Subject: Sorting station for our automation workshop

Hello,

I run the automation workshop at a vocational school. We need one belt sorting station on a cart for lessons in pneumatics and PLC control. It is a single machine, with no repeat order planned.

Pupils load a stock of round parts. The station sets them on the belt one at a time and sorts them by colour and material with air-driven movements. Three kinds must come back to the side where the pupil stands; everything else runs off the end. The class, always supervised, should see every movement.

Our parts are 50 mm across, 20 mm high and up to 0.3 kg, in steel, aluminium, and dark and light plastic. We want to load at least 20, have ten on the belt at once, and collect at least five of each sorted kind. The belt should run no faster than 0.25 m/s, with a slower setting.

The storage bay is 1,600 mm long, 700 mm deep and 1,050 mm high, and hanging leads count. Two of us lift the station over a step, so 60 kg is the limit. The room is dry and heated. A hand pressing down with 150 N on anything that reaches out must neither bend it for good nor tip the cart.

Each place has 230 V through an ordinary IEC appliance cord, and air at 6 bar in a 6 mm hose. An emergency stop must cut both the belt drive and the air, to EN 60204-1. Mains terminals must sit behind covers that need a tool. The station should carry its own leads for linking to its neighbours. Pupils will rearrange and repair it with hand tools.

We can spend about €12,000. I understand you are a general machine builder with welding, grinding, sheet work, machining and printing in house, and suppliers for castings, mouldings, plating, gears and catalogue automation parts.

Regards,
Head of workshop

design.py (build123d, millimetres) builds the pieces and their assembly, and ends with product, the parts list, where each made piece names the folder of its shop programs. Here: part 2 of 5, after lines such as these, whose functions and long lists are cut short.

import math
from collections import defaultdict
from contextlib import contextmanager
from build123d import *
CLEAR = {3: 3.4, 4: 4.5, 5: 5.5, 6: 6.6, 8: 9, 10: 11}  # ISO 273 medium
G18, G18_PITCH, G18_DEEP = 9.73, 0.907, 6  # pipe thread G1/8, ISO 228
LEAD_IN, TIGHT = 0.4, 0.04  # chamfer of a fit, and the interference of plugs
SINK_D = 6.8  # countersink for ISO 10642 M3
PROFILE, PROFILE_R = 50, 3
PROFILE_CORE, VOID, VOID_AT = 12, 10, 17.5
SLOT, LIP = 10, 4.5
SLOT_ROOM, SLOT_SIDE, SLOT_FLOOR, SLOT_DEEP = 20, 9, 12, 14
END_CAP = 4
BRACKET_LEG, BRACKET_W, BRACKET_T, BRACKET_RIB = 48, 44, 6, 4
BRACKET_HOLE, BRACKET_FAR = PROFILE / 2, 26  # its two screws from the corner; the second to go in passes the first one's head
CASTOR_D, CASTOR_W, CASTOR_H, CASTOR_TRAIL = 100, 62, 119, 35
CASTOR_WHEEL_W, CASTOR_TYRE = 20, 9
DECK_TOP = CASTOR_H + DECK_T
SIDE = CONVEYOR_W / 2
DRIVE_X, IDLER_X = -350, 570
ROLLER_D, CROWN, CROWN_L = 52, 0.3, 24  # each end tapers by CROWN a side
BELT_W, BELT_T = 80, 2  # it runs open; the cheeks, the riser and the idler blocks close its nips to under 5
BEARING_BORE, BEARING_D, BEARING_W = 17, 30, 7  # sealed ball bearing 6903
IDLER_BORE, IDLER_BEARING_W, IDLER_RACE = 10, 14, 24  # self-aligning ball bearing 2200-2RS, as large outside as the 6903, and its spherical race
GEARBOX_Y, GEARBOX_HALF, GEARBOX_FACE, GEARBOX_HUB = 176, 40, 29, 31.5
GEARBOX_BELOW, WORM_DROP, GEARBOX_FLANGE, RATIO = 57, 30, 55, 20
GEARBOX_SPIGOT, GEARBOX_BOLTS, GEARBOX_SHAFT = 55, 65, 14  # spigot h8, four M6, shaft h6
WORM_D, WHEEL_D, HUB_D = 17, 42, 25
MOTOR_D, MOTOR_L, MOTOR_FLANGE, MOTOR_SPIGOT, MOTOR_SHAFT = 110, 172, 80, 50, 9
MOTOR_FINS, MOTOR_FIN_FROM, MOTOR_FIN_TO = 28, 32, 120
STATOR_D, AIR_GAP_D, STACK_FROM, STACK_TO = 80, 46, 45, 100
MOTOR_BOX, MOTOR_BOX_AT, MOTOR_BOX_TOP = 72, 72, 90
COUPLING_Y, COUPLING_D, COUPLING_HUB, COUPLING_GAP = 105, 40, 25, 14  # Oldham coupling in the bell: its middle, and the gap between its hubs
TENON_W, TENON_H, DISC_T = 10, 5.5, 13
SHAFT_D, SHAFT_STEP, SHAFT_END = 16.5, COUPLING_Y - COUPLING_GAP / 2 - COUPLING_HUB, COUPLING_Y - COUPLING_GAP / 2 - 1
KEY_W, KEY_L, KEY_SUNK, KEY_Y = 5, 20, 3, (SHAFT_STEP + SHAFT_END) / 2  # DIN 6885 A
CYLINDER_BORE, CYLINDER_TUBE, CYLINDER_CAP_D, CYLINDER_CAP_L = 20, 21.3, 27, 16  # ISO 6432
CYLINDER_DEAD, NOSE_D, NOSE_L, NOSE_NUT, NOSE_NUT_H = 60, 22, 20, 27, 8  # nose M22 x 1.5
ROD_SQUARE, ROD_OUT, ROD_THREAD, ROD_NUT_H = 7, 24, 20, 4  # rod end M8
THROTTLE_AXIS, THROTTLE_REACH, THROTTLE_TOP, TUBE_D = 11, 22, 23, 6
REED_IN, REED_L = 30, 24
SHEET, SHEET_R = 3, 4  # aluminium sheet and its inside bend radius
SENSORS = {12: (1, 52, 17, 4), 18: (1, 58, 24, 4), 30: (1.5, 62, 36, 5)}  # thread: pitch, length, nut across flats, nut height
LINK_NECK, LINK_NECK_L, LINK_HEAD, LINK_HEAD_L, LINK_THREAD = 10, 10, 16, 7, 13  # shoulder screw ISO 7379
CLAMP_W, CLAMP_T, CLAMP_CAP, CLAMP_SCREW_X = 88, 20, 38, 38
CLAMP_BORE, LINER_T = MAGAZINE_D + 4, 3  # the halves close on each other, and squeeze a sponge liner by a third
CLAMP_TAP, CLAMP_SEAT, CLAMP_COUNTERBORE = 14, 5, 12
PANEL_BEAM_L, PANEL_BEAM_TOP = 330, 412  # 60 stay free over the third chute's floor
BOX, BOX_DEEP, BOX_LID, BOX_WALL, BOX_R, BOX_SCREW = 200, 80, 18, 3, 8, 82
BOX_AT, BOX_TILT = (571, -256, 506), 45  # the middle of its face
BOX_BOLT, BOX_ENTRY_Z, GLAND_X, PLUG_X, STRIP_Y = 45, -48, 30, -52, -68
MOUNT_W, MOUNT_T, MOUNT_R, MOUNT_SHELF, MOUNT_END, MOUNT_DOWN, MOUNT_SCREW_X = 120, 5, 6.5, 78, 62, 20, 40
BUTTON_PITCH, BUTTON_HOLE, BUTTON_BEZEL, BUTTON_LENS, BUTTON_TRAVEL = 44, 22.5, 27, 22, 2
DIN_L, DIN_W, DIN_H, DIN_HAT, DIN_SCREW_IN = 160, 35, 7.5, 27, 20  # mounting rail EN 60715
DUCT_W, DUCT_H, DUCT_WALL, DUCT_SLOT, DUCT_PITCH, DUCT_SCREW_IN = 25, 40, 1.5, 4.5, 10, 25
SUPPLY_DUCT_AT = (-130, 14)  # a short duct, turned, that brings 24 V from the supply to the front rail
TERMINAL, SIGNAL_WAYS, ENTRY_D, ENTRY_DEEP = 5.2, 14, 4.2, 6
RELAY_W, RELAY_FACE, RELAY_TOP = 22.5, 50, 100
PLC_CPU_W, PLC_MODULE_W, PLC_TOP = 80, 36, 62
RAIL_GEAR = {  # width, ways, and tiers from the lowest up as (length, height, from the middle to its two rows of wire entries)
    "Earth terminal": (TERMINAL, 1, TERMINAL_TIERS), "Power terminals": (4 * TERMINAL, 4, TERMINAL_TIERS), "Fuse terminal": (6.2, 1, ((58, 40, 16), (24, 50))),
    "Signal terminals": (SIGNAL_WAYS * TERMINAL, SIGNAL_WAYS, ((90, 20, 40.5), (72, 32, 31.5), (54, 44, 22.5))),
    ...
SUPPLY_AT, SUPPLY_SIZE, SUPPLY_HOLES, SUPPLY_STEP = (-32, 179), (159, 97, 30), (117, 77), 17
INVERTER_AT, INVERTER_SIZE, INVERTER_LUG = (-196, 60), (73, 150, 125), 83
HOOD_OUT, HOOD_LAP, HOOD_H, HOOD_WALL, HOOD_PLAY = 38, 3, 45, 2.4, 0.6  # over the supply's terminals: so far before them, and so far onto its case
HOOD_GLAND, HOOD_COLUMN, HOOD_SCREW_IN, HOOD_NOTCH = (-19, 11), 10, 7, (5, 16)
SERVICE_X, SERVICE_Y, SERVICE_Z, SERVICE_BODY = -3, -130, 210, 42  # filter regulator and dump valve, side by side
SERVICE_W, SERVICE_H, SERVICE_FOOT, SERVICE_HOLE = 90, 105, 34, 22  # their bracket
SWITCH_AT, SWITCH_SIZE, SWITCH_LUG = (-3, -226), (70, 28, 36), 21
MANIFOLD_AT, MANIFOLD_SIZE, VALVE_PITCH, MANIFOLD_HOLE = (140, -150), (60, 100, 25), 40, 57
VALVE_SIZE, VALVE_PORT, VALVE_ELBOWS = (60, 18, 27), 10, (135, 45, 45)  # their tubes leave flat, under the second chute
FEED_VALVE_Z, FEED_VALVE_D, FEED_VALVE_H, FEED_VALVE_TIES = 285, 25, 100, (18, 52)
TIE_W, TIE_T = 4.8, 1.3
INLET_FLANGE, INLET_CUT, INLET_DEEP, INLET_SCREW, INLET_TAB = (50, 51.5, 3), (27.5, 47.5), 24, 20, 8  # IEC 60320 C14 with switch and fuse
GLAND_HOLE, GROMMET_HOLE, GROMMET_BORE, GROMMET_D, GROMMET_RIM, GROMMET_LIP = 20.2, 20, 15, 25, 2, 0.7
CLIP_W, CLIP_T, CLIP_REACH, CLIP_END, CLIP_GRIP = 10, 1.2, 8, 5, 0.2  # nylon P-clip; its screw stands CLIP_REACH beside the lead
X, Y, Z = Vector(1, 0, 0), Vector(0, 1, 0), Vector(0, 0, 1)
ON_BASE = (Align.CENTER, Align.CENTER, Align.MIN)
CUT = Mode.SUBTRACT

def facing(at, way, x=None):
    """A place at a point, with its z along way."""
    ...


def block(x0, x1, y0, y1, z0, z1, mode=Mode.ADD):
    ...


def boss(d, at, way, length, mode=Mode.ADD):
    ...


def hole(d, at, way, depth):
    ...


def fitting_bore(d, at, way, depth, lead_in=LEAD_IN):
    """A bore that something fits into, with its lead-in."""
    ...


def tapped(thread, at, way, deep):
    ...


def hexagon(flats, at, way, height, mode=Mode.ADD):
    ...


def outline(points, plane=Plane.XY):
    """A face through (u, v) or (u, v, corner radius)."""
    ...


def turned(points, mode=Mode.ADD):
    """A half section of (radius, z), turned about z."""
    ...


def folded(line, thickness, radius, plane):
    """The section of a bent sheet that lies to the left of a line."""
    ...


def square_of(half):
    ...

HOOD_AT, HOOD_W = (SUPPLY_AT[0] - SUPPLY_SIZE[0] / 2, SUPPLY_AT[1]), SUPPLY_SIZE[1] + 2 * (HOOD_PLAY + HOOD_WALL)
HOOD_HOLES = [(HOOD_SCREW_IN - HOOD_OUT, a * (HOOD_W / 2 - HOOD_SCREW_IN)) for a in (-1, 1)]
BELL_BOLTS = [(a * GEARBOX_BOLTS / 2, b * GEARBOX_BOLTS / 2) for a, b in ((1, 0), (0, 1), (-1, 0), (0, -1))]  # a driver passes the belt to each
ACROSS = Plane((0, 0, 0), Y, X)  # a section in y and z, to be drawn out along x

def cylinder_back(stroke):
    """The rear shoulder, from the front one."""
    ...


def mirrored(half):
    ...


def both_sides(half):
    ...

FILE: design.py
def clamp_half(deep):
    """One half of a split clamp round the magazine tube, on the -y side of the split."""
    with BuildSketch() as plan:
        Rectangle(CLAMP_W, deep, align=(Align.CENTER, Align.MAX))
        fillet(plan.vertices().group_by(Axis.Y)[0], 1.5)
        Circle(CLAMP_BORE / 2, mode=CUT)
    return plan.sketch


def make_tube_saddle():
    with BuildPart() as saddle:
        extrude(clamp_half(SIDE), CLAMP_T / 2, both=True)
        hole(CLEAR[6], (0, -SIDE, 0), Y, SIDE)
        hole(CLAMP_COUNTERBORE, (0, CLAMP_SEAT - SIDE, 0), Y, SIDE)
        for a in (-1, 1):
            hole(CLEAR[5], (a * CLAMP_SCREW_X, 0, 0), -Y, SIDE)
    return saddle.part


def make_tube_cap():
    with BuildPart() as cap:
        extrude(clamp_half(CLAMP_CAP), CLAMP_T / 2, both=True)
        for a in (-1, 1):
            tapped(5, (a * CLAMP_SCREW_X, 0, 0), -Y, CLAMP_TAP)
    return cap.part


def make_clamp_liner():
    """A bought strip, stuck into one half of a clamp; it is drawn free, so it reaches into the tube."""
    with BuildPart() as liner:
        with BuildSketch():
            Circle(CLAMP_BORE / 2)
            Circle(CLAMP_BORE / 2 - LINER_T, mode=CUT)
            with Locations((0, -1)):
                Rectangle(CLAMP_W, CLAMP_W, align=(Align.CENTER, Align.MIN), mode=CUT)
        extrude(amount=CLAMP_T / 2, both=True)
    return liner.part


# ======== Brackets of the button box and the air service unit, and the supply's hood

PANEL = Pos(*BOX_AT) * Rot(BOX_TILT, 0, 0)  # the box's face
MOUNT_AT = Vector(BOX_AT[0], -SIDE - PROFILE, PANEL_BEAM_TOP - PROFILE / 2)  # on the panel beam's front slot


def on_box_back(up):
    return (PANEL * Pos(0, up, -BOX_DEEP)).position - MOUNT_AT


MOUNT_LINE = [(on_box_back(-MOUNT_END).Y, on_box_back(-MOUNT_END).Z), (on_box_back(MOUNT_SHELF).Y, on_box_back(MOUNT_SHELF).Z), (0, on_box_back(MOUNT_SHELF).Z), (0, -MOUNT_DOWN)][::-1]


def make_panel_bracket():
    with BuildPart() as bracket:
        extrude(folded(MOUNT_LINE, MOUNT_T, MOUNT_R, ACROSS), MOUNT_W / 2, both=True)
        for a in (-1, 1):
            hole(CLEAR[6], (a * MOUNT_SCREW_X, 0, 0), -Y, MOUNT_T)
        for x, up in square_of(BOX_BOLT):
            hole(CLEAR[5], on_box_back(up) + X * x, -Plane(PANEL).z_dir, MOUNT_T)
    return bracket.part


SERVICE_LINE = [(0, SERVICE_H), (0, 0), (SERVICE_FOOT, 0)]
SERVICE_HOLES = [(a * SERVICE_BODY / 2, SERVICE_Z - DECK_TOP + b * 12) for a, b in square_of(1)]


def make_service_bracket():
    with BuildPart() as bracket:
        extrude(folded(SERVICE_LINE, SHEET, SHEET_R, ACROSS), SERVICE_W / 2, both=True)
        for a in (-1, 1):
            hole(CLEAR[4], (a * SERVICE_HOLE, SERVICE_HOLE, 0), Z, SHEET)
        for x, z in SERVICE_HOLES:
            hole(CLEAR[4], (x, 0, z), Y, SHEET)
    return bracket.part


SUPPLY_LANE = SUPPLY_DUCT_AT[0] + DUCT_PITCH / 2  # x of the 24 V cores, from the hood to the front rail's duct


def make_terminal_hood():
    """Shuts the supply's terminals in, and carries the gland of its cord; the origin lies on the deck, under the terminals' face."""
    long = HOOD_OUT + SUPPLY_STEP + HOOD_LAP
    middle, case = long / 2 - HOOD_OUT, SUPPLY_SIZE[1] / 2 + HOOD_PLAY
    with BuildPart() as hood:
        with BuildSketch(), Locations((middle, 0)):
            RectangleRounded(long, HOOD_W, PROFILE_R)
        extrude(amount=HOOD_H)
        chamfer(hood.edges().group_by(Axis.Z)[-1], LEAD_IN)
        block(HOOD_WALL - HOOD_OUT, long - HOOD_OUT - HOOD_WALL, -case, case, 0, HOOD_H - HOOD_WALL, CUT)
        block(0, long, -case, case, 0, SUPPLY_SIZE[2] + HOOD_PLAY, CUT)
        for x, y in HOOD_HOLES:
            boss(HOOD_COLUMN, (x, y, 0), Z, HOOD_H)
            hole(CLEAR[4], (x, y, 0), Z, HOOD_H)
        hole(GLAND_HOLE, (*HOOD_GLAND, HOOD_H), -Z, HOOD_WALL)
        with Locations((SUPPLY_LANE - HOOD_AT[0], -case)):
            Box(HOOD_NOTCH[0], 2 * HOOD_WALL, HOOD_NOTCH[1], align=ON_BASE, mode=CUT)
    return hood.part


# ======== Bought: fasteners and frame fittings

HEADS = {  # thread: head diameter, head height, key
    "ISO4762": {4: (7, 4, 3), 5: (8.5, 5, 4), 6: (10, 6, 5), 8: (13, 8, 6)},
    "ISO7380": {3: (5.7, 1.65, 2), 4: (7.6, 2.2, 2.5), 6: (10.5, 3.3, 4), 8: (14, 4.4, 5)},
    "ISO10642": {3: (6.72, 1.86, 2)},
    "ISO4026": {4: (4, 4, 2)},
    "ISO4017": {6: (10, 4, 10)},
}
SCREWS = {
    "Cap screw M8x16": ("ISO4762", 8, 16), "Cap screw M8x20": ("ISO4762", 8, 20), "Cap screw M6x25": ("ISO4762", 6, 25),
    "Cap screw M5x16": ("ISO4762", 5, 16), "Cap screw M5x50": ("ISO4762", 5, 50), "Cap screw M5x60": ("ISO4762", 5, 60),
    "Cap screw M4x16": ("ISO4762", 4, 16), "Cap screw M4x50": ("ISO4762", 4, 50), "Hex screw M6x25": ("ISO4017", 6, 25), "Button screw M8x25": ("ISO7380", 8, 25),
    "Button screw M6x16": ("ISO7380", 6, 16), "Button screw M4x10": ("ISO7380", 4, 10), "Button screw M4x8": ("ISO7380", 4, 8), "Button screw M3x8": ("ISO7380", 3, 8),
    "Bed screw": ("ISO10642", 3, 8), "Inlet screw": ("ISO10642", 3, 10), "Set screw": ("ISO4026", 4, 8), "Take-up screw": ("ISO4017", 6, 20),
    "Cheek screw, thread lock": ("ISO4762", 6, 25), "Bell screw, thread lock": ("ISO4762", 4, 16), "Gearbox screw, thread lock": ("ISO7380", 6, 16),
}

WASHERS = {4: (4.3, 9, 0.8), 5: (5.3, 10, 1), 10: (10.5, 20, 2)}  # ISO 7089


def make_screw(name):
    standard, d, length = SCREWS[name]
    head, high, key = HEADS[standard][d]
    shank = [(0, -length), (d / 2 - 0.6, -length), (d / 2, 0.6 - length)]
    with BuildPart() as screw:
        if standard == "ISO4762":
            turned(shank + [(d / 2, 0), (head / 2, 0), (head / 2, 0.9 * high), (0.45 * head, high), (0, high)])
        elif standard == "ISO7380":
            turned(shank + [(d / 2, 0), (head / 2, 0), (head / 2, 0.25 * high), (0.28 * head, high, 0.25 * head), (0, high)])
        elif standard == "ISO10642":
            turned(shank + [(d / 2, -high), (head / 2, 0), (0, 0)])
        else:
            turned(shank + [(d / 2, 0), (0, 0)])
        if standard == "ISO4017":
            hexagon(key, (0, 0, 0), Z, high)
        else:
            hexagon(key, (0, 0, high if standard in ("ISO4762", "ISO7380") else 0), -Z, 0.55 * high, CUT)
    return screw.part


def make_shoulder_screw():
    """z = 0 is where its shoulder seats."""
    top = LINK_NECK_L + LINK_HEAD_L
    with BuildPart() as screw:
        turned([(0, -LINK_THREAD), (3.3, -LINK_THREAD), (4, 0.7 - LINK_THREAD), (4, 0), (LINK_NECK / 2, 0), (LINK_NECK / 2, LINK_NECK_L),
                (LINK_HEAD / 2, LINK_NECK_L), (LINK_HEAD / 2, top, 0.8), (0, top)])
        hexagon(5, (0, 0, top), -Z, 4, CUT)
    return screw.part


def make_nut(thread, flats, high, collar=0):
    """The collar holds a lock nut's nylon ring."""
    corner, bevel = flats / math.sqrt(3), min(0.06 * flats, high / 4)
    with BuildPart() as nut:
        hexagon(flats, (0, 0, 0), Z, high)
        turned([(thread / 2, 0), (flats / 2 - 0.1, 0), (corner + 0.1, bevel), (corner + 0.1, high - bevel), (flats / 2 - 0.1, high), (thread / 2, high)], Mode.INTERSECT)
        if collar:
            turned([(thread / 2, high), (0.47 * flats, high), (0.4 * flats, high + collar), (thread / 2, high + collar)])
    return nut.part


def make_ring(bore, outside, high):
    with BuildPart() as ring:
        turned([(bore / 2, 0), (outside / 2, 0), (outside / 2, high), (bore / 2, high)])
    return ring.part


def make_inner_ring(bore, outside, wide):
    return make_ring(bore, bore + (outside - bore) / 3, wide)


def make_outer_ring(bore, outside, wide):
    return make_ring(bore + (outside - bore) / 3, outside, wide)


def make_idler_ring(inner):
    """The rings of a self-aligning bearing meet on a sphere; its balls and seals are left off."""
    with BuildPart() as ring:
        turned([(IDLER_BORE / 2, 0), (BEARING_D / 2, 0), (BEARING_D / 2, IDLER_BEARING_W), (IDLER_BORE / 2, IDLER_BEARING_W)])
        with Locations((0, 0, IDLER_BEARING_W / 2)):
            Sphere(IDLER_RACE / 2, mode=Mode.INTERSECT if inner else CUT)
    return ring.part


def make_shaft_seal(bore, outside, wide):
    """Its open side faces the oil at z = 0; lip and rim are drawn free, a little into shaft and bore."""
    r, out = bore / 2, outside / 2 + 0.2
    with BuildPart() as seal:
        turned([(r - 0.3, 1.5), (r + 1, 0.3), (r + 1.8, 0.3), (r + 1.8, wide - 1.5), (out - 1.5, wide - 1.5), (out - 1.5, 0), (out, 0), (out, wide), (r + 0.8, wide)])
    return seal.part


HAMMER_L, HAMMER_W, HAMMER_T, HAMMER_NECK, HAMMER_R = 19.5, 9.8, 6, 2.5, 4.8
HAMMER_LEAF_W, HAMMER_LEAF_T, HAMMER_LEAF_ROOT, HAMMER_LEAF_TIP = 4, 0.3, 7, 5.2


def make_hammer_nut(thread):
    """Drawn turned and tight: z = 0 bears on the slot's lips, and the slot runs along x. Two corners are round, so that it turns with the screw; the other two stop it at a quarter turn."""
    half, floor = HAMMER_L / 2, LIP - SLOT_DEEP
    with BuildPart() as nut:
        for length, height in ((HAMMER_L, -HAMMER_T), (HAMMER_W, HAMMER_NECK)):
            with BuildSketch() as plan:
                Rectangle(HAMMER_W, length)
                fillet([v for v in plan.vertices() if v.X * v.Y > 0], HAMMER_R)
            extrude(amount=height)
        extrude(outline(mirrored([(half, HAMMER_NECK), (half, 2.5 - HAMMER_T), (half - 2.5, -HAMMER_T)]), ACROSS), HAMMER_W, both=True, mode=Mode.INTERSECT)
        for a in (-1, 1):  # its leaf spring presses on the slot's floor and keeps it in an upright slot; 1 higher when free, it is drawn as pressed
            leaf = [(HAMMER_LEAF_ROOT, -HAMMER_T), (HAMMER_LEAF_TIP, floor), (HAMMER_LEAF_TIP - HAMMER_LEAF_T, floor), (HAMMER_LEAF_ROOT - HAMMER_LEAF_T, -HAMMER_T)]
            extrude(outline([(a * y, z) for y, z in leaf], ACROSS), HAMMER_LEAF_W / 2, both=True)
        hole(thread, (0, 0, HAMMER_NECK), -Z, HAMMER_NECK + HAMMER_T)
    return nut.part


def make_corner_bracket(lugs=True):
    """Die-cast; one leg lies on z = 0, the other on x = 0. Its lugs key into both slots, and are broken off where a slot runs across."""
    with BuildPart() as bracket:
        extrude(outline([(0, 0), (BRACKET_LEG, 0), (BRACKET_LEG, BRACKET_T + 2), (BRACKET_T + 2, BRACKET_LEG), (0, BRACKET_LEG)], Plane.XZ), BRACKET_W / 2, both=True)
        block(BRACKET_T, BRACKET_LEG, BRACKET_RIB - BRACKET_W / 2, BRACKET_W / 2 - BRACKET_RIB, BRACKET_T, BRACKET_LEG, CUT)
        for plane in (Plane((0, 0, 0), X, Z), Plane((0, 0, 0), Z, X)):
            with BuildSketch(plane), Locations((BRACKET_HOLE - 2, 0)):
                SlotCenterToCenter(8, CLEAR[8])
            extrude(amount=BRACKET_T, mode=CUT)
            if lugs:
                with Locations(plane), Locations((BRACKET_HOLE - 15, 0), (BRACKET_HOLE + 15, 0)):
                    Box(5, HAMMER_W, HAMMER_NECK, align=(Align.CENTER, Align.CENTER, Align.MAX))
    return bracket.part


def make_end_cap():
    with BuildPart() as cap:
        with BuildSketch():
            RectangleRounded(PROFILE, PROFILE, PROFILE_R)
        extrude(amount=END_CAP)
        chamfer(cap.edges().group_by(Axis.Z)[-1], 1)
        boss(PROFILE_CORE - 1.6, (0, 0, 0), -Z, 12)
        for z in (3, 6, 9):  # ribs of 12.8 that give in the profile's core; drawn as pressed in
            boss(PROFILE_CORE + 2 * TIGHT, (0, 0, -z), -Z, 1)
        with Locations((VOID_AT, VOID_AT), (-VOID_AT, -VOID_AT)):
            Box(VOID - 0.6, VOID - 0.6, 5, align=(Align.CENTER, Align.CENTER, Align.MAX))
    return cap.part


# ======== Bought: twin-wheel castor; the origin is where it seats under the deck

CASTOR_AXLE = Vector(CASTOR_TRAIL, 0, CASTOR_D / 2 - CASTOR_H)
CASTOR_GAP = CASTOR_W - 2 * CASTOR_WHEEL_W
CASTOR_STEM, CASTOR_COLLAR, CASTOR_PIN = 20, 5, 44


def make_castor_stem():
    with BuildPart() as stem:
        boss(10, (0, 0, -CASTOR_PIN), Z, CASTOR_PIN + CASTOR_STEM)
        hexagon(19, (0, 0, 0), -Z, CASTOR_COLLAR)
    return stem.part


def make_castor_hood():
    with BuildPart() as hood:
        with BuildSketch(Plane.XZ), Locations((CASTOR_AXLE.X, CASTOR_AXLE.Z)):
            Circle(CASTOR_D / 2 + 5)
            Rectangle(3 * CASTOR_D, 3 * CASTOR_D, rotation=22, align=(Align.CENTER, Align.MAX), mode=CUT)
        extrude(amount=CASTOR_W / 2 - 3, both=True)
        boss(42, (0, 0, -CASTOR_COLLAR - 0.1), -Z, 62)
        boss(0.6 * CASTOR_D, CASTOR_AXLE - Y * CASTOR_GAP / 2, Y, CASTOR_GAP)
        for a in (-1, 1):
            hole(CASTOR_D + 3, CASTOR_AXLE + Y * a * (CASTOR_GAP / 2 - 0.2), a * Y, CASTOR_WHEEL_W)
        hole(8.1, CASTOR_AXLE - Y * CASTOR_W / 2, Y, CASTOR_W)
        hole(10.1, (0, 0, 0), -Z, CASTOR_PIN + 0.1)
    return hood.part


def make_castor_pedal():
    with BuildPart() as pedal:
        with Locations(CASTOR_AXLE):
            block(36, 72, -16, 16, 34, 41)
        fillet(pedal.edges().filter_by(Axis.Z).group_by(Axis.X)[-1], 9)
        hole(CASTOR_D + 10, CASTOR_AXLE - Y * CASTOR_W / 2, Y, CASTOR_W)
        with Locations(CASTOR_AXLE):
            for x in (52, 58, 64):
                block(x, x + 2, -11, 11, 41, 42)
    return pedal.part


def make_castor_wheels():
    """Both wheel centres on their axle, about z."""
    r, inner, outer = CASTOR_D / 2 - CASTOR_TYRE, CASTOR_GAP / 2, CASTOR_W / 2
    half = [(4, inner), (r, inner), (r, outer - 0.5), (r - 4, outer - 0.5), (r - 6, outer - 2), (0, outer - 0.5)]
    with BuildPart() as wheels:
        turned([(u, -v) for u, v in half[::-1]] + half)
    return wheels.part


def make_castor_tyre():
    r = CASTOR_D / 2
    with BuildPart() as tyre:
        turned([(r - CASTOR_TYRE, 0), (r, 0, 4), (r, CASTOR_WHEEL_W, 4), (r - CASTOR_TYRE, CASTOR_WHEEL_W)])
    return tyre.part


# ======== Bought: belt, key, coupling and gearmotor


def make_belt():
    with BuildPart() as belt:
        with BuildSketch(Plane.XZ):
            SlotCenterToCenter(IDLER_X - DRIVE_X, ROLLER_D + 2 * BELT_T)
            SlotCenterToCenter(IDLER_X - DRIVE_X, ROLLER_D, mode=CUT)
        extrude(amount=BELT_W / 2, both=True)
    return belt.part


def make_key():
    with BuildPart() as key:
        with BuildSketch():
            SlotOverall(KEY_L, KEY_W)
        extrude(amount=KEY_W)
        chamfer(key.edges().group_by(Axis.Z)[0] + key.edges().group_by(Axis.Z)[-1], 0.3)
    return key.part


KEYWAY_TO = GEARBOX_SHAFT / 2 + 2.3


def make_coupling_hub(turn):
    """z runs from its inner face along the shaft, and the key lies toward +x; the two hubs' tenons are turned a quarter to each other."""
    with BuildPart() as hub:
        with BuildSketch():
            Circle(COUPLING_D / 2)
            Rectangle(COUPLING_D, TENON_W, rotation=turn, mode=Mode.INTERSECT)
        extrude(amount=-TENON_H)
        boss(COUPLING_D, (0, 0, 0), Z, COUPLING_HUB)
        fitting_bore(GEARBOX_SHAFT, (0, 0, COUPLING_HUB), -Z, COUPLING_HUB + TENON_H)
        block(0, KEYWAY_TO, -KEY_W / 2, KEY_W / 2, -TENON_H, COUPLING_HUB, CUT)
        hole(4, (0, 0, COUPLING_HUB / 2), -X, COUPLING_D)
    return hub.part


def make_coupling_disc():
    with BuildPart() as disc:
        Cylinder(COUPLING_D / 2, DISC_T)
        for a, turn in ((-1, 0), (1, 90)):
            with Locations(Pos(0, 0, a * (DISC_T - TENON_H) / 2) * Rot(0, 0, turn)):
                Box(COUPLING_D, TENON_W, TENON_H, mode=CUT)
    return disc.part


WORM_AT = Vector(0, 0, -WORM_DROP)
MOTOR_BOLTS = square_of(GEARBOX_BOLTS / 2 * math.cos(math.radians(45)))
OUTPUT_BEARING, WORM_BEARING = (HUB_D, 42, 9), (15, 28, 7)  # 6905 and 6902
OUTPUT_BEARING_Y, WORM_BEARING_X, OUTPUT_SEAL_T = 14, 28, 6


def make_gearbox_housing():
    """The origin is the middle of the worm wheel, whose shaft runs along y; the motor flange faces +x."""
    body = GEARBOX_FACE - 1
    with BuildPart() as housing:
        block(-GEARBOX_HALF, GEARBOX_HALF, -body, body, -GEARBOX_BELOW, GEARBOX_HALF)
        fillet(housing.edges().filter_by(Axis.Y), 5)
        for x0, x1 in ((-34, -14), (-10, 10), (14, 34)):  # pockets between the ribs
            block(x0, x1, 11 - body, body - 11, GEARBOX_HALF - 7, GEARBOX_HALF, CUT)
            block(x0, x1, 7 - body, body - 7, -GEARBOX_BELOW, 6 - GEARBOX_BELOW, CUT)
        for a in (-1, 1):
            block(a * GEARBOX_HALF, a * (GEARBOX_HALF - 6), 11 - body, body - 11, 0, 30, CUT)
            boss(75, (0, 0, 0), a * Y, GEARBOX_FACE)
            boss(GEARBOX_SPIGOT, (0, 0, 0), a * Y, GEARBOX_HUB)
        boss(40, WORM_AT, -X, GEARBOX_HALF + 2)
        boss(48, WORM_AT, X, GEARBOX_FLANGE)
        boss(MOTOR_FLANGE, WORM_AT + X * GEARBOX_FLANGE, -X, 7)
        for y, z in MOTOR_BOLTS:
            hexagon(8, WORM_AT + Vector(GEARBOX_FLANGE - 7, y, z), -X, 3.5)
        for x, z in BELL_BOLTS:
            for a in (-1, 1):
                hole(6, (x, a * GEARBOX_FACE, z), -a * Y, 11)
        hole(WHEEL_D + 12, (0, -OUTPUT_BEARING_Y, 0), Y, 2 * OUTPUT_BEARING_Y)  # the oil bath
        hole(OUTPUT_BEARING[1], (0, -GEARBOX_HUB, 0), Y, 2 * GEARBOX_HUB)
        hole(WORM_BEARING[1], WORM_AT - X * (GEARBOX_HALF - 3), X, GEARBOX_HALF + GEARBOX_FLANGE)
        hole(MOTOR_SPIGOT, WORM_AT + X * GEARBOX_FLANGE, -X, 3)
    return housing.part


def make_worm_wheel():
    """With the output shaft and its key."""
    middle = COUPLING_Y - GEARBOX_Y
    tip, collar = middle + COUPLING_Y - SHAFT_END, middle + COUPLING_Y - SHAFT_STEP
    with BuildPart() as wheel:
        boss(HUB_D, (0, -GEARBOX_HUB, 0), Y, 2 * GEARBOX_HUB)
        boss(HUB_D + 5, (0, -OUTPUT_BEARING_Y, 0), Y, 2 * OUTPUT_BEARING_Y)
        boss(WHEEL_D, (0, -7, 0), Y, 14)  # its teeth are left off
        boss(SHAFT_D, (0, 0, 0), -Y, -collar)
        boss(GEARBOX_SHAFT - 0.01, (0, 0, 0), -Y, -tip)
        with BuildSketch(Plane((0, (tip + collar) / 2, GEARBOX_SHAFT / 2 - KEY_SUNK), Y, Z)):
            SlotOverall(KEY_L, KEY_W)
        extrude(amount=KEY_W)
    return wheel.part


def make_worm():
    """Along z, with the motor's end up."""
    r, root, top = WORM_D / 2, WORM_BEARING[0] / 2, GEARBOX_FLANGE - 4
    thread = [p for z in range(-16, 16, 4) for p in ((root - 1, z), (r, z + 1.2), (r, z + 2.4), (root - 1, z + 3.6))]  # rings for the helix
    with BuildPart() as worm:
        turned([(0, -WORM_BEARING_X - WORM_BEARING[2]), (root, -WORM_BEARING_X - WORM_BEARING[2]), (root, -17), *thread, (root, 17), (root, top), (0, top)])
        hole(MOTOR_SHAFT, (0, 0, top), -Z, 18)
        block(-1.5, 1.5, 0, MOTOR_SHAFT / 2 + 1.4, top - 18, top, CUT)
    return worm.part


MOTOR_BEARING, MOTOR_BEARING_Z, MOTOR_BACK = (12, 32, 10), (4, 128), 140  # 6201
MOTOR_BOX_SEAT = 50

def make_motor_housing():
    """z runs from the flange to the fan, and the terminal box lies toward +y."""
    shell = MOTOR_D / 2 - 9
    with BuildPart() as housing:
        with BuildSketch(Plane.XY.offset(MOTOR_FIN_FROM)):
            Circle(shell)
            with PolarLocations(shell + 4, MOTOR_FINS):
                Rectangle(10, 2.4)
        extrude(amount=MOTOR_FIN_TO - MOTOR_FIN_FROM)
        turned([(0, -2.5), (MOTOR_SPIGOT / 2, -2.5), (MOTOR_SPIGOT / 2, 0), (MOTOR_FLANGE / 2, 0), (MOTOR_FLANGE / 2, 9), (32, 10), (32, 18),
                (MOTOR_D / 2 - 2, 22, 3), (MOTOR_D / 2 - 2, MOTOR_FIN_FROM), (0, MOTOR_FIN_FROM)])
        turned([(0, MOTOR_FIN_TO), (MOTOR_D / 2 - 1, MOTOR_FIN_TO), (MOTOR_D / 2 - 1, MOTOR_FIN_TO + 8), (22, MOTOR_BACK), (0, MOTOR_BACK)])
        along = (MOTOR_BOX_AT - MOTOR_BOX / 2, MOTOR_BOX_AT + MOTOR_BOX / 2)
        block(-MOTOR_BOX / 2, MOTOR_BOX / 2, MOTOR_BOX_SEAT, MOTOR_D, *along, CUT)
        block(4 - MOTOR_BOX / 2, MOTOR_BOX / 2 - 4, 30, MOTOR_BOX_SEAT, *along)
        hole(STATOR_D, (0, 0, 26), Z, 96)
        hole(MOTOR_BEARING[1], (0, 0, MOTOR_BEARING_Z[0]), Z, MOTOR_BEARING_Z[1] + MOTOR_BEARING[2] - MOTOR_BEARING_Z[0])
        hole(MOTOR_BEARING[0] + 0.4, (0, 0, -3), Z, MOTOR_L)
    return housing.part


def make_motor_stator():
    """The stack of laminations with its end windings."""
    bore, out = AIR_GAP_D / 2 + 0.3, STATOR_D / 2
    with BuildPart() as stator:
        turned([(bore, STACK_FROM), (bore + 2, STACK_FROM), (bore + 2, STACK_FROM - 15, 5), (out - 3, STACK_FROM - 15, 5), (out - 3, STACK_FROM), (out, STACK_FROM),
                (out, STACK_TO), (out - 3, STACK_TO), (out - 3, STACK_TO + 15, 5), (bore + 2, STACK_TO + 15, 5), (bore + 2, STACK_TO), (bore, STACK_TO)])
    return stator.part


def make_motor_rotor():
    with BuildPart() as rotor:
        boss(MOTOR_SHAFT, (0, 0, 0), -Z, 20)
        block(-1.5, 1.5, 0, MOTOR_SHAFT / 2 + 1.2, -18, -5)
        boss(MOTOR_BEARING[0], (0, 0, 0), Z, MOTOR_L - 10)
        boss(AIR_GAP_D, (0, 0, STACK_FROM), Z, STACK_TO - STACK_FROM)
        with BuildSketch(Plane.XY.offset(MOTOR_BACK + 4)):  # the fan
            Circle(11)
            with PolarLocations(26, 7):
                Rectangle(36, 2.5)
        extrude(amount=18)
    return rotor.part


def make_motor_cowl():
    r = MOTOR_D / 2
    with BuildPart() as cowl:
        turned([(r - 1, MOTOR_FIN_TO), (r, MOTOR_FIN_TO), (r, MOTOR_L, 12), (0, MOTOR_L), (0, MOTOR_L - 1), (r - 1, MOTOR_L - 1, 11)])
        with Locations(*[(x, y, MOTOR_L) for x in range(-32, 33, 8) for y in range(-32, 33, 8) if math.hypot(x, y) < 37]):
            Box(6, 6, 4, mode=CUT)
    return cowl.part


GLAND_OUT = 22
MOTOR_ENTRY = Vector(-MOTOR_BOX / 2 - GLAND_OUT, MOTOR_BOX_SEAT + 17, MOTOR_BOX_AT - 22)


def fitted_gland(at, way):
    """The cable gland that comes on a unit, from its mouth inward."""
    boss(18, at, way, GLAND_OUT + 1)
    hexagon(21, at + way * 6, way, 8)
    hexagon(21, at + way * 17, way, 5)
    hole(8.4, at, way, GLAND_OUT + 6)


def make_motor_terminal_box():
    with BuildPart() as box:
        with Locations((0, 0, MOTOR_BOX_AT)):
            block(-MOTOR_BOX / 2, MOTOR_BOX / 2, MOTOR_BOX_SEAT, MOTOR_BOX_TOP, -MOTOR_BOX / 2, MOTOR_BOX / 2)
            fillet(box.edges().filter_by(Axis.Y), 5)
            block(3 - MOTOR_BOX / 2, MOTOR_BOX / 2 - 3, MOTOR_BOX_SEAT + 3, MOTOR_BOX_TOP - 3, 3 - MOTOR_BOX / 2, MOTOR_BOX / 2 - 3, CUT)
            block(-8, 20, MOTOR_BOX_SEAT, MOTOR_BOX_SEAT + 16, -20, 20)  # terminal board, wired in delta
            for x, z in square_of(MOTOR_BOX / 2 - 6):
                hole(6, (x, MOTOR_BOX_TOP, z), -Y, 1.5)
        fitted_gland(MOTOR_ENTRY, X)
    return box.part


# ======== Bought: air cylinder; z is its axis from the front shoulder, and the ports face +y

PORT_FACE = CYLINDER_CAP_D / 2 - 1.5


def ports(stroke):
    return -CYLINDER_CAP_L / 2, cylinder_back(stroke) + CYLINDER_CAP_L / 2


def make_cylinder_barrel(stroke):
    back, nose, cap, tube = cylinder_back(stroke), NOSE_D / 2, CYLINDER_CAP_D / 2, CYLINDER_TUBE / 2
    end = [(nose - 1, NOSE_L), (nose, NOSE_L - 1), (nose, 0), (cap, 0, 0.6), (cap, -CYLINDER_CAP_L, 0.6), (tube, -CYLINDER_CAP_L)]
    with BuildPart() as barrel:
        turned([(0, NOSE_L), *end, *[(r, back - z, *rest) for r, z, *rest in end[::-1]], (0, back - NOSE_L)])
        hole(CYLINDER_BORE, (0, 0, -CYLINDER_CAP_L), -Z, -back - 2 * CYLINDER_CAP_L)
        Box(ROD_SQUARE + 0.1, ROD_SQUARE + 0.1, 2 * NOSE_L, mode=CUT)
        hole(8, (-nose, 0, back - 14), X, NOSE_D)
        for z, inward in zip(ports(stroke), (-1, 1)):
            hole(15.5, (0, PORT_FACE, z), Y, 3)
            hole(G18, (0, PORT_FACE, z), -Y, G18_DEEP + 1)
            hole(2.5, (0, 6.5, z), inward * Z, CYLINDER_CAP_L)
    return barrel.part


def make_cylinder_rod(stroke):
    """The piston with its two seals and its magnet, on a square rod that can't turn."""
    low, r = cylinder_back(stroke) + CYLINDER_CAP_L, CYLINDER_BORE / 2 - 0.05
    high = -CYLINDER_CAP_L - stroke
    grooves = [p for z in (low + 3, high - 7) for p in ((r, z), (r - 1.5, z), (r, z + 4))]
    with BuildPart() as rod:
        turned([(0, low), (r, low), *grooves, (r, high), (0, high)])
        block(-ROD_SQUARE / 2, ROD_SQUARE / 2, -ROD_SQUARE / 2, ROD_SQUARE / 2, high, ROD_OUT)
        turned([(0, ROD_OUT), (4, ROD_OUT), (4, ROD_OUT + ROD_THREAD - 0.7), (3.3, ROD_OUT + ROD_THREAD), (0, ROD_OUT + ROD_THREAD)])
    return rod.part


KNOB_STEM, KNOB_STEM_L = 6, 6  # the threaded spindle of a knob


def make_throttle_stud():
    with BuildPart() as stud:
        boss(G18, (0, 0, -G18_DEEP), Z, G18_DEEP + THROTTLE_TOP)
        boss(14, (0, 0, 0), Z, 3)
        hexagon(13, (0, 0, THROTTLE_TOP), -Z, 4)
        hole(KNOB_STEM, (0, 0, THROTTLE_TOP), -Z, KNOB_STEM_L)
        hole(4, (0, 0, -G18_DEEP), Z, G18_DEEP + THROTTLE_AXIS + 2)
        hole(3, (0, 0, THROTTLE_AXIS), X, G18)
    return stud.part


def make_throttle_banjo():
    with BuildPart() as banjo:
        boss(16, (0, 0, 3), Z, 16)
        boss(12.5, (0, 0, THROTTLE_AXIS), X, THROTTLE_REACH - 3)
        boss(10, (0, 0, THROTTLE_AXIS), X, THROTTLE_REACH)
        hole(G18, (0, 0, 0), Z, 20)
        hole(TUBE_D + 0.2, (0, 0, THROTTLE_AXIS), X, THROTTLE_REACH)
    return banjo.part


def make_throttle_knob():
    with BuildPart() as knob:
        turned([(0, THROTTLE_TOP), (6.5, THROTTLE_TOP), (6.5, 31, 1.5), (0, 31)])
        boss(KNOB_STEM, (0, 0, THROTTLE_TOP), -Z, KNOB_STEM_L)
        block(-0.6, 0.6, -4, 4, 29.5, 31, CUT)
    return knob.part


REED_OUT = CYLINDER_TUBE / 2 + 8


def make_reed_switch():
    """On a clip round the barrel; it lies toward -y."""
    with BuildPart() as reed:
        block(-4, 4, -REED_OUT, -6, -REED_L / 2, REED_L / 2)
        chamfer(reed.edges().group_by(Axis.Y)[0], 1)
        boss(CYLINDER_TUBE + 2.4, (0, 0, -5), Z, 10)
        block(0.7 - CYLINDER_TUBE / 2, CYLINDER_TUBE / 2 - 0.7, 0, CYLINDER_TUBE, -5, 5, CUT)
        block(-CYLINDER_TUBE, CYLINDER_TUBE, 5.5, CYLINDER_TUBE, -5, 5, CUT)
        Cylinder(CYLINDER_TUBE / 2, REED_L, mode=CUT)
        hole(2.8, (0, -REED_OUT, 0), Y, 3)
    return reed.part


# ======== Bought: air service unit, valves and fittings

FITTING_H, ELBOW_AXIS, ELBOW_REACH = 19, 13, 21


def make_push_in_fitting():
    with BuildPart() as fitting:
        turned([(2, -G18_DEEP), (G18 / 2, -G18_DEEP), (G18 / 2, 0), (5.9, 0), (5.9, FITTING_H - 2.5), (4, FITTING_H - 2.5), (4, FITTING_H - 1.4), (5, FITTING_H - 1.4), (5, FITTING_H), (2, FITTING_H)])
        hexagon(13, (0, 0, 0), Z, 5)
        hole(4, (0, 0, 0), Z, 5)
        hole(TUBE_D + 0.2, (0, 0, FITTING_H), -Z, 15)
    return fitting.part


def make_push_in_elbow():
    with BuildPart() as elbow:
        turned([(0, -G18_DEEP), (G18 / 2, -G18_DEEP), (G18 / 2, 0), (6.4, 0), (6.4, ELBOW_AXIS + 6.6, 3), (0, ELBOW_AXIS + 6.6)])
        hexagon(13, (0, 0, 0), Z, 5)
        boss(12, (0, 0, ELBOW_AXIS), X, ELBOW_REACH - 2.5)
        boss(10, (0, 0, ELBOW_AXIS), X, ELBOW_REACH)
        hole(4, (0, 0, -G18_DEEP), Z, G18_DEEP + ELBOW_AXIS)
        hole(TUBE_D + 0.2, (0, 0, ELBOW_AXIS), X, ELBOW_REACH)
    return elbow.part


HALF_BODY = SERVICE_BODY / 2
GAUGE_D, GAUGE_DEEP, BOWL_NECK = 40, 22, 34
BOWL_L, BOWL_WALL, BOWL_DRAIN = 76, 2, 8  # it hangs through the deck, where a hand reaches its drain
SERVICE_TAPS = [(x, z - SERVICE_Z + DECK_TOP) for x, z in SERVICE_HOLES]


def make_service_body():
    """Filter regulator (-x) and dump valve (+x), their backs on y = 0."""
    with BuildPart() as body:
        for a in (-1, 1):
            block(a * 0.6, a * SERVICE_BODY, -SERVICE_BODY, 0, -HALF_BODY, HALF_BODY)
        fillet(body.edges().filter_by(Axis.Z), 3)
        block(-4, 4, 4 - SERVICE_BODY, -4, 4 - HALF_BODY, HALF_BODY - 4)
        boss(14, (HALF_BODY, -HALF_BODY, -HALF_BODY), -Z, 28)  # silencer
        hole(5, (-SERVICE_BODY, -HALF_BODY, 0), X, 2 * SERVICE_BODY)
        for a in (-1, 1):
            hole(G18, (a * SERVICE_BODY, -HALF_BODY, 0), -a * X, G18_DEEP + 2)
        for x, z in SERVICE_TAPS:
            hole(4, (x, 0, z), -Y, 8)
        hole(KNOB_STEM, (-HALF_BODY, -HALF_BODY, HALF_BODY), -Z, KNOB_STEM_L)
        hole(KNOB_STEM, (HALF_BODY, -SERVICE_BODY, 0), Y, KNOB_STEM_L)
        hole(G18, (-HALF_BODY, -SERVICE_BODY, 0), Y, G18_DEEP + 2)
        hole(BOWL_NECK, (-HALF_BODY, -HALF_BODY, -HALF_BODY), Z, G18_DEEP)
    return body.part


def make_regulator_knob():
    with BuildPart() as knob:
        turned([(0, 0), (19, 0), (19, 8), (15, 11), (15, 22), (17.5, 22), (17.5, 50, 3), (0, 50)])
        with Locations((0, 0, 38)), PolarLocations(18.5, 12):
            Cylinder(2.2, 26, mode=CUT)
        boss(KNOB_STEM, (0, 0, 0), -Z, KNOB_STEM_L)
    return knob.part


def make_filter_bowl():
    with BuildPart() as bowl:
        outer, inner = BOWL_NECK / 2, BOWL_NECK / 2 - BOWL_WALL
        turned([(0, -BOWL_L), (outer, -BOWL_L, 12), (outer, G18_DEEP), (inner, G18_DEEP), (inner, BOWL_WALL - BOWL_L, 10), (0, BOWL_WALL - BOWL_L)])
        boss(BOWL_DRAIN, (0, 0, -BOWL_L), -Z, BOWL_DRAIN)
    return bowl.part


def make_gauge_case():
    with BuildPart() as case:
        turned([(0, -G18_DEEP), (G18 / 2, -G18_DEEP), (G18 / 2, 0), (7, 0), (7, 4), (GAUGE_D / 2, 4, 2), (GAUGE_D / 2, GAUGE_DEEP), (GAUGE_D / 2 - 3, GAUGE_DEEP), (GAUGE_D / 2 - 3, GAUGE_DEEP - 6), (0, GAUGE_DEEP - 6)])
    return case.part


def make_gauge_dial():
    with BuildPart() as dial:
        boss(GAUGE_D - 6 + TIGHT, (0, 0, -2), Z, 3)
        with Locations((0, 0, 1)), PolarLocations(GAUGE_D / 2 - 6, 11, -45, 270, endpoint=True):
            Box(3, 0.6, 0.8, mode=CUT)
        extrude(Rot(0, 0, 135) * outline([(-1.2, -4), (1.2, -4), (0.3, 12), (-0.3, 12)]), 2, Z)  # the pointer, at zero
    return dial.part


COIL = (36, 22, 26)
COIL_ENTRY = Vector(0, COIL[1] / 2, COIL[2] - 8)


def make_valve_coil():
    """A 24 V coil with its plug; the lead leaves toward +y."""
    with BuildPart() as coil:
        Box(*COIL, align=ON_BASE)
        chamfer(coil.edges().group_by(Axis.Z)[-1] + coil.edges().filter_by(Axis.Z), 1.5)
        hole(5, (0, 0, COIL[2]), -Z, 1.5)
        hole(4.2, COIL_ENTRY, -Y, 5)
    return coil.part


def make_dump_valve_knob():
    with BuildPart() as knob:
        turned([(0, 0), (9, 0), (9, 6), (14, 6), (14, 18, 3), (0, 18)])
        boss(KNOB_STEM, (0, 0, 0), -Z, KNOB_STEM_L)
    return knob.part


def lug(x, y, width=14):
    """A foot for an M4 screw."""
    block(x - width / 2, x + width / 2, y - 7, y + 7, 0, 3)
    hole(CLEAR[4], (x, y, 0), Z, 3)


SWITCH_PORT = 26


def make_pressure_switch():
    with BuildPart() as switch:
        Box(*SWITCH_SIZE, align=ON_BASE)
        fillet(switch.edges().filter_by(Axis.Z), 2)
        block(-14, 14, -9, 9, SWITCH_SIZE[2] - 1, SWITCH_SIZE[2], CUT)  # display
        for a in (-1, 1):
            lug(a * SWITCH_LUG, SWITCH_SIZE[1] / 2 + 7)
            hole(G18, (a * SWITCH_PORT, 0, SWITCH_SIZE[2]), -Z, 12)
        hole(5, (-SWITCH_PORT, 0, SWITCH_SIZE[2] - 11), X, 2 * SWITCH_PORT)
        hole(3.2, (0, SWITCH_SIZE[1] / 2, 10), -Y, 5)
    return switch.part


MANIFOLD_PORTS = [Vector(-MANIFOLD_SIZE[0] / 2, a * VALVE_PITCH / 2, MANIFOLD_SIZE[2] / 2) for a in (-1, 1)]


def make_manifold():
    with BuildPart() as manifold:
        Box(*MANIFOLD_SIZE, align=ON_BASE)
        for a, port in zip((-1, 1), MANIFOLD_PORTS):
            lug(0, a * MANIFOLD_HOLE, MANIFOLD_SIZE[0])
            hole(G18, port, X, MANIFOLD_SIZE[0] / 2)
            boss(13, port + X * MANIFOLD_SIZE[0], X, 22)  # silencer
        hole(8, (-8, -VALVE_PITCH, MANIFOLD_SIZE[2] / 2), Y, 2 * VALVE_PITCH)
    return manifold.part


def make_valve():
    """A 5/2 spool valve on the manifold, with its two outlets on top."""
    with BuildPart() as valve:
        Box(*VALVE_SIZE, align=ON_BASE)
        fillet(valve.edges().filter_by(Axis.X), 1)
        for a in (-1, 1):
            hole(G18, (a * VALVE_PORT, 0, VALVE_SIZE[2]), -Z, G18_DEEP + 2)
    return valve.part


def make_feed_valve():
    """Two 3/2 valves in one black body, one open and one shut at rest, with their coils in parallel; its back lies on y = 0."""
    r = FEED_VALVE_D / 2
    with BuildPart() as valve:
        block(-r, r, 3 - FEED_VALVE_D, 0, 4, FEED_VALVE_H - 14)
        for a in (-1, 1):
            boss(FEED_VALVE_D, (a * r, -r, 0), Z, FEED_VALVE_H - 10)
            boss(15, (a * r, -r, 0), Z, FEED_VALVE_H)
            hole(TUBE_D + 0.2, (a * r, -r, FEED_VALVE_H), -Z, 15)
        hole(TUBE_D + 0.2, (-r, -r, 0), Z, 15)
        hole(5.5, (r, -r, 0), Z, 8)
    return valve.part


def make_valve_tie():
    """A cable tie round the feed valve and its upright."""
    half, r = PROFILE / 2, FEED_VALVE_D / 2
    with BuildPart() as tie:
        for out, mode in ((TIE_T, Mode.ADD), (0, CUT)):
            w = half + out
            extrude(outline([(-w, -FEED_VALVE_D - out, r + out), (w, -FEED_VALVE_D - out, r + out), (w, PROFILE + out, PROFILE_R + out), (-w, PROFILE + out, PROFILE_R + out)]), TIE_W, Z, mode=mode)
        block(half + 0.2, half + 5.8, 4, 12, -1.5, TIE_W + 1.5)
    return tie.part


def make_tube_tie():
    with BuildPart() as tie:
        with BuildSketch():
            Circle(TUBE_D + 1.1)
            Rectangle(TUBE_D + 5, 5, align=(Align.MIN, Align.CENTER))
            Circle(TUBE_D + 0.1, mode=CUT)
        extrude(amount=1.8, both=True)
    return tie.part


TIE_LOOP, TIE_LOOP_AT, MOUNT_BASE = 18, Vector(0, -13, -10), 4


def slot_mount():
    """A pad that clips into a slot along x."""
    block(-15, 15, -MOUNT_BASE, 0, -10, 10)
    for a in (-1, 1):
        edge = SLOT / 2
        extrude(outline([(y, a * z) for y, z in ((0, edge), (LIP, edge), (LIP, edge + 0.6), (LIP + 3, edge - 0.6), (LIP + 3, edge - 1.2), (0, edge - 1.2))], ACROSS), 10, both=True)


def make_tie_mount():
    """Carries a tie for tubes or leads that run along the slot."""
    with BuildPart() as mount:
        slot_mount()
        fillet(mount.edges().filter_by(Axis.Y).group_by(Axis.Y)[0], 2)
        boss(TIE_LOOP + 2 * TIE_T, TIE_LOOP_AT - X * TIE_W / 2, X, TIE_W)
        block(-4, 4, -9, -3, -3, 4)
        hole(TIE_LOOP, TIE_LOOP_AT - X * 15, X, 30)
    return mount.part


def cross_loop(d):
    return -Y * (MOUNT_BASE + d / 2)


def make_cross_mount(d):
    """The same pad, with its tie drawn tight round leads that cross the slot."""
    with BuildPart() as mount:
        slot_mount()
        fillet(mount.edges().filter_by(Axis.Y).group_by(Axis.Y)[0], 2)
        boss(d + 2 * TIE_T, cross_loop(d) - Z * TIE_W / 2, Z, TIE_W)
        with Locations(cross_loop(d) + X * (d / 2 + 2.5)):
            Box(5, 5, TIE_W + 3)
        hole(d, cross_loop(d) - Z * TIE_W, Z, 2 * TIE_W)
    return mount.part


def clipped(d, k=0):
    """Where a lead lies in its clip."""
    return Vector(CLIP_REACH + (k + 0.5) * d, 0, CLIP_T + (d - CLIP_GRIP) / 2)


def make_clip(d, leads):
    """Its screw stands at the origin, and the leads run along y; it is drawn closed, a little into their sheaths."""
    middle, bore = (clipped(d) + clipped(d, leads - 1)) / 2, d - CLIP_GRIP
    with BuildPart() as clip:
        block(-CLIP_END, middle.X, -CLIP_W / 2, CLIP_W / 2, 0, 2 * CLIP_T)
        fillet(clip.edges().filter_by(Axis.Z).group_by(Axis.X)[0], 0.4 * CLIP_W)
        for high, mode in ((bore + 2 * CLIP_T, Mode.ADD), (bore, CUT)):
            with BuildSketch(Plane.XZ), Locations((middle.X, middle.Z)):
                SlotOverall((leads - 1) * d + high, high) if leads > 1 else Circle(high / 2)
            extrude(amount=CLIP_W / 2, both=True, mode=mode)
        hole(CLEAR[4], (0, 0, 0), Z, 2 * CLIP_T)
    return clip.part


# ======== Bought: sensors; z runs from the sensing face to the lead

SENSOR_CAPS = {12: (11, 9), 18: (17, 20), 30: (30, 15)}  # diameter, length
SENSOR_LEAD, SENSOR_LENS = 3.5, 7


def make_sensor_barrel(thread):
    r, length = thread / 2, SENSORS[thread][1]
    with BuildPart() as barrel:
        turned([(0, 0.5), (r - 1.5, 0.5), (r - 1.5, 0), (r - 0.5, 0), (r, 0.5), (r, length), (0, length)])
    return barrel.part


def make_sensor_cap(thread):
    d, length = SENSOR_CAPS[thread]
    with BuildPart() as cap:
        turned([(0, 0), (d / 2, 0), (d / 2, length, 0.5 if thread == 30 else 2.5), (SENSOR_LEAD / 2 + 0.1, length), (SENSOR_LEAD / 2 + 0.1, length - 4), (0, length - 4)])
    return cap.part


def make_sensor_light_ring():
    with BuildPart() as ring:
        turned([(SENSOR_LEAD / 2 + 0.1, 0), (15, 0), (15, SENSOR_LENS, 3), (SENSOR_LEAD / 2 + 0.1, SENSOR_LENS)])
    return ring.part


# ======== Bought: electrics on the deck


def make_din_rail(length):
    hat, rim = DIN_HAT / 2, DIN_W / 2
    with BuildPart() as rail:
        extrude(folded([(-rim, DIN_H - 1), (-hat, DIN_H - 1), (-hat, 0), (hat, 0), (hat, DIN_H - 1), (rim, DIN_H - 1)], 1, 0.5, ACROSS), length / 2, both=True)
        for a in (-1, 1):
            hole(CLEAR[4], (a * (length / 2 - DIN_SCREW_IN), 0, 0), Z, 1)
    return rail.part


def ways(count, pitch):
    return [(k - (count - 1) / 2) * pitch for k in range(count)]


def entry(piece, way, side, tier):
    """Where a wire goes into a unit on the mounting rail; side -1 is the front."""
    width, count, tiers = RAIL_GEAR[piece]
    _, height, row = tiers[tier]
    return Vector(ways(count, width / count)[way], side * row, height)


def rail_device(piece):
    """A unit that clips on the mounting rail, whose top is z = 0; wires go in from above."""
    (width, count, tiers), rim = RAIL_GEAR[piece], DIN_W / 2
    side = [(rim + 0.1, 0), (rim + 0.1, -1.1), (rim - 0.6, -1.1), (rim + 0.3, -4), (rim + 3, -4), (rim + 3, 0)]
    for length, height, *_ in tiers:
        side += [(length / 2, side[-1][1]), (length / 2, height)]
    extrude(outline(mirrored(side), ACROSS), width / 2, both=True)
    with Locations(*[entry(piece, way, a, tier) for tier, sizes in enumerate(tiers) if len(sizes) > 2 for way in range(count) for a in (-1, 1)]):
        Cylinder(ENTRY_D / 2, 2 * ENTRY_DEEP, mode=CUT)


def make_rail_gear(piece):
    with BuildPart() as gear:
        rail_device(piece)
    return gear.part


def make_signal_terminals():
    """From the rail up, each way has a bridged 0 V tier, a bridged 24 V tier, and a through tier for its signal."""
    with BuildPart() as row:
        rail_device("Signal terminals")
        with Locations(*[(x, 0, entry("Signal terminals", 0, 1, 2).Z) for x in ways(SIGNAL_WAYS - 1, TERMINAL)]):
            Box(0.5, 36, 2, mode=CUT)
    return row.part


SUB_D, JACK_X, JACK_H = (17, 8, 6), 12.5, 4.8  # shell size E with 9 or 15 pins, and its two jack posts, IEC 60807


def make_breaker():
    with BuildPart() as breaker:
        rail_device("Breaker")
        block(-15, 15, 2, 9, 66, 74)
    return breaker.part


def make_safety_relay_front():
    with BuildPart() as front:
        Box(RELAY_W, RELAY_FACE, 10, align=ON_BASE)
        chamfer(front.edges().group_by(Axis.Z)[-1], 1)
        for y in ways(3, 8):
            hole(3, (-5, y, 10), -Z, 1)
    return front.part


def make_plc(piece):
    width, count, _ = RAIL_GEAR[piece]
    with BuildPart() as module:
        rail_device(piece)
        with Locations(*[(x, 16, PLC_TOP) for x in ways(count, width / count)]):
            Box(2.5, 2.5, 2, mode=CUT)  # status lamps
        with Locations(*[(x, 0, PLC_TOP - SUB_D[2] / 2) for x in ways(width // PLC_MODULE_W, PLC_MODULE_W)]):
            Box(*SUB_D, mode=CUT)
    return module.part


def make_duct(length):
    with BuildPart() as duct:
        Box(length, DUCT_W, DUCT_H, align=ON_BASE)
        block(-length / 2, length / 2, DUCT_WALL - DUCT_W / 2, DUCT_W / 2 - DUCT_WALL, DUCT_WALL, DUCT_H, CUT)
        with Locations(*[(x, 0, DUCT_H / 2 + 1) for x in ways(length // DUCT_PITCH - 1, DUCT_PITCH)]):
            Box(DUCT_SLOT, DUCT_W, DUCT_H - 14, mode=CUT)
        for a in (-1, 1):
            block(-length / 2, length / 2, a * DUCT_W / 2, a * (DUCT_W / 2 - 0.6), DUCT_H - 4, DUCT_H - 2, CUT)  # the lid's groove
            hole(CLEAR[4], (a * (length / 2 - DUCT_SCREW_IN), 0, 0), Z, DUCT_WALL)
    return duct.part


def make_duct_lid(length):
    w = DUCT_W / 2
    side = [(w, 0), (w, -2.1), (w - 0.5, -2.1), (w, -3.9), (w + 1, -3.9), (w + 1, 1.2)]
    with BuildPart() as lid:
        extrude(outline(side + [(-y, z) for y, z in side[::-1]], ACROSS), length / 2, both=True)
    return lid.part


SUPPLY_TERMINALS = [Vector(SUPPLY_SIZE[0] / 2, y - DUCT_PITCH, 11) for y in ways(7, DUCT_PITCH)]  # L, N, earth, twice 0 V, and twice 24 V


def make_power_supply():
    long, wide, high = SUPPLY_SIZE
    with BuildPart() as supply:
        block(-long / 2, long / 2 - SUPPLY_STEP, -wide / 2, wide / 2, 0, high)
        block(-long / 2, long / 2, -wide / 2, wide / 2, 0, 2)
        block(0, long / 2, -45, 25, 0, high - 8)  # terminals under their cover
        with Locations((-SUPPLY_STEP / 2, 0, high)), GridLocations(9, 9, 15, 10):
            Box(5, 5, 6, mode=CUT)
        for at in SUPPLY_TERMINALS:
            hole(ENTRY_D, at, -X, ENTRY_DEEP)
        for a, b in square_of(1):
            hole(3, (a * SUPPLY_HOLES[0] / 2, b * SUPPLY_HOLES[1] / 2, 0), Z, 3)
    return supply.part


INVERTER_BUS = [Vector(x, -INVERTER_SIZE[1] / 2, 85) for x in (-14, 14)]
INVERTER_IN, INVERTER_OUT = (Vector(x, INVERTER_SIZE[1] / 2 + GLAND_OUT, 60) for x in (20, -20))  # glands for its cord and the motor's lead


def make_inverter():
    wide, long, high = INVERTER_SIZE
    with BuildPart() as inverter:
        Box(wide, long, high, align=ON_BASE)
        fillet(inverter.edges().group_by(Axis.Z)[-1].filter_by(Axis.X), 10)
        with Locations(*[(x, 0, 20) for x in ways(8, 8)]):
            Box(4, long, 28, mode=CUT)  # heat sink
        block(-28, 28, 5, 55, high, high + 5)  # keypad
        block(-20, 20, 34, 50, high + 4, high + 5, CUT)
        with Locations((0, 19, high + 5)), GridLocations(14, 12, 4, 2):
            Cylinder(4, 3)
        with Locations(*[(0, y, high) for y in range(-55, -5, 8)]):
            Box(54, 3, 4, mode=CUT)
        for a in (-1, 1):
            lug(0, a * INVERTER_LUG, 40)
            block(-20, 20, 0, a * (INVERTER_LUG - 6), 0, 3)
        for at in INVERTER_BUS:
            with Locations(facing(at + Y * SUB_D[2] / 2, Y, Z)):
                Box(*SUB_D, mode=CUT)
        for at in (INVERTER_IN, INVERTER_OUT):
            fitted_gland(at, -Y)
    return inverter.part


INLET_TABS = [Vector(x, y, -INLET_DEEP - INLET_TAB) for x, y in ((4, 17.5), (-4, 17.5), (0, -11.5))]  # L and N behind fuse and switch, and earth


def make_mains_inlet():
    """Its flange lies on z = 0, with the C14 inlet, the fuse drawer and the switch one over the other; the rocker is drawn fixed."""
    (wide, high, thick), lug_r, floor = INLET_FLANGE, INLET_FLANGE[0] / 2 - INLET_SCREW, -13.5
    with BuildPart() as inlet:
        extrude(outline(both_sides([(-15.5, -high / 2, 2), (15.5, -high / 2, 2)])), thick, Z)
        with BuildSketch():
            SlotOverall(wide, 2 * lug_r)
        extrude(amount=thick)
        with BuildSketch():
            RectangleRounded(INLET_CUT[0] - 0.4, INLET_CUT[1] - 0.4, 2)
        extrude(amount=-INLET_DEEP)
        extrude(outline(mirrored([(12.3, -21.8), (12.3, -10.2), (7.3, -5.2)]), Plane.XY.offset(floor)), thick - floor, Z, mode=CUT)
        for x, y in ((-7, -15.5), (0, -11.5), (7, -15.5)):
            block(x - 1, x + 1, y - 2, y + 2, floor, 1.5)
        block(-12, 12, -3.5, 4, thick, thick + 1)
        extrude(outline([(-9, thick), (9, thick), (9, thick + 4), (0, thick + 1), (-9, thick + 1)], Plane.XZ.offset(-14)), 6.5, both=True)
        with Locations(*INLET_TABS):
            Box(0.8, 4.8, INLET_TAB, align=ON_BASE)
        with Locations((-INLET_SCREW, 0, thick), (INLET_SCREW, 0, thick)):
            CounterSinkHole(CLEAR[3] / 2, SINK_D / 2, counter_sink_angle=90)
    return inlet.part


EARTH_TAG_T, EARTH_TAG_END, TOOTHED_T = 0.8, Vector(17, 0, 2.4), 0.5


def make_toothed_washer():
    with BuildPart() as washer:
        with BuildSketch():
            Circle(4)
            Circle(2.15, mode=CUT)
            with PolarLocations(4, 8):
                Rectangle(1.8, 1.2, mode=CUT)
        extrude(amount=TOOTHED_T)
    return washer.part


def make_earth_tag():
    with BuildPart() as tag:
        boss(8, (0, 0, 0), Z, EARTH_TAG_T)
        block(0, 9, -1.5, 1.5, 0, EARTH_TAG_T)
        boss(4.6, EARTH_TAG_END, -X, 10)
        hole(3.2, EARTH_TAG_END, -X, ENTRY_DEEP)
        hole(4.3, (0, 0, 0), Z, EARTH_TAG_T)
    return tag.part


PLUG_L, PLUG_W = 42, 32


def make_plug():
    """A D-sub plug in its hood; z runs from the socket's face to the lead."""
    half = PLUG_W / 2
    with BuildPart() as plug:
        extrude(outline([(-half, 0), (half, 0), (half, 26, 3), (7, PLUG_L - 6), (-7, PLUG_L - 6), (-half, 26, 3)], Plane.XZ), 7.5, both=True)
        boss(12, (0, 0, PLUG_L), -Z, 7)
        Box(SUB_D[0] + TIGHT, SUB_D[1] + TIGHT, SUB_D[2], align=(Align.CENTER, Align.CENTER, Align.MAX))
        for a in (-1, 1):
            boss(5, (a * JACK_X, 0, 24), Z, 12)  # locking screws
            hole(6, (a * JACK_X, 0, 0), Z, JACK_H + 0.4)
        hole(8.4, (0, 0, PLUG_L), -Z, 10)
    return plug.part


# ======== Bought: button box and mains box; the origin is the middle of the lid's face

BOX_FLOOR = BOX_WALL - BOX_DEEP
BOX_SOCKETS = [Vector(PLUG_X, -BOX / 2, BOX_ENTRY_Z + 14), Vector(PLUG_X + 24, -BOX / 2, BOX_ENTRY_Z - 12)]
STRIP_SCREW, STRIP_SIZE, STRIP_BOSS, STRIP_TAP = 60, (108, 18, 14), 22, 15
SUB_D_FLANGE, SUB_D_BODY = 1.5, (18.4, 10, 9)


def on_face(grid):
    return Vector(grid[0], grid[1]) * BUTTON_PITCH


def box_shell(z0, z1, room0, room1, wide=BOX, high=BOX, post=26):
    """Wall and corner posts between two heights."""
    with BuildSketch(Plane.XY.offset(z0)) as outside:
        RectangleRounded(wide, high, BOX_R)
    extrude(outside.sketch, z1 - z0)
    with BuildSketch(Plane.XY.offset(room0)) as room:
        Rectangle(wide - 2 * BOX_WALL, high - 2 * BOX_WALL)
        with GridLocations(wide, high, 2, 2):
            RectangleRounded(2 * post, 2 * post, 6, mode=CUT)
    extrude(room.sketch, room1 - room0, mode=CUT)
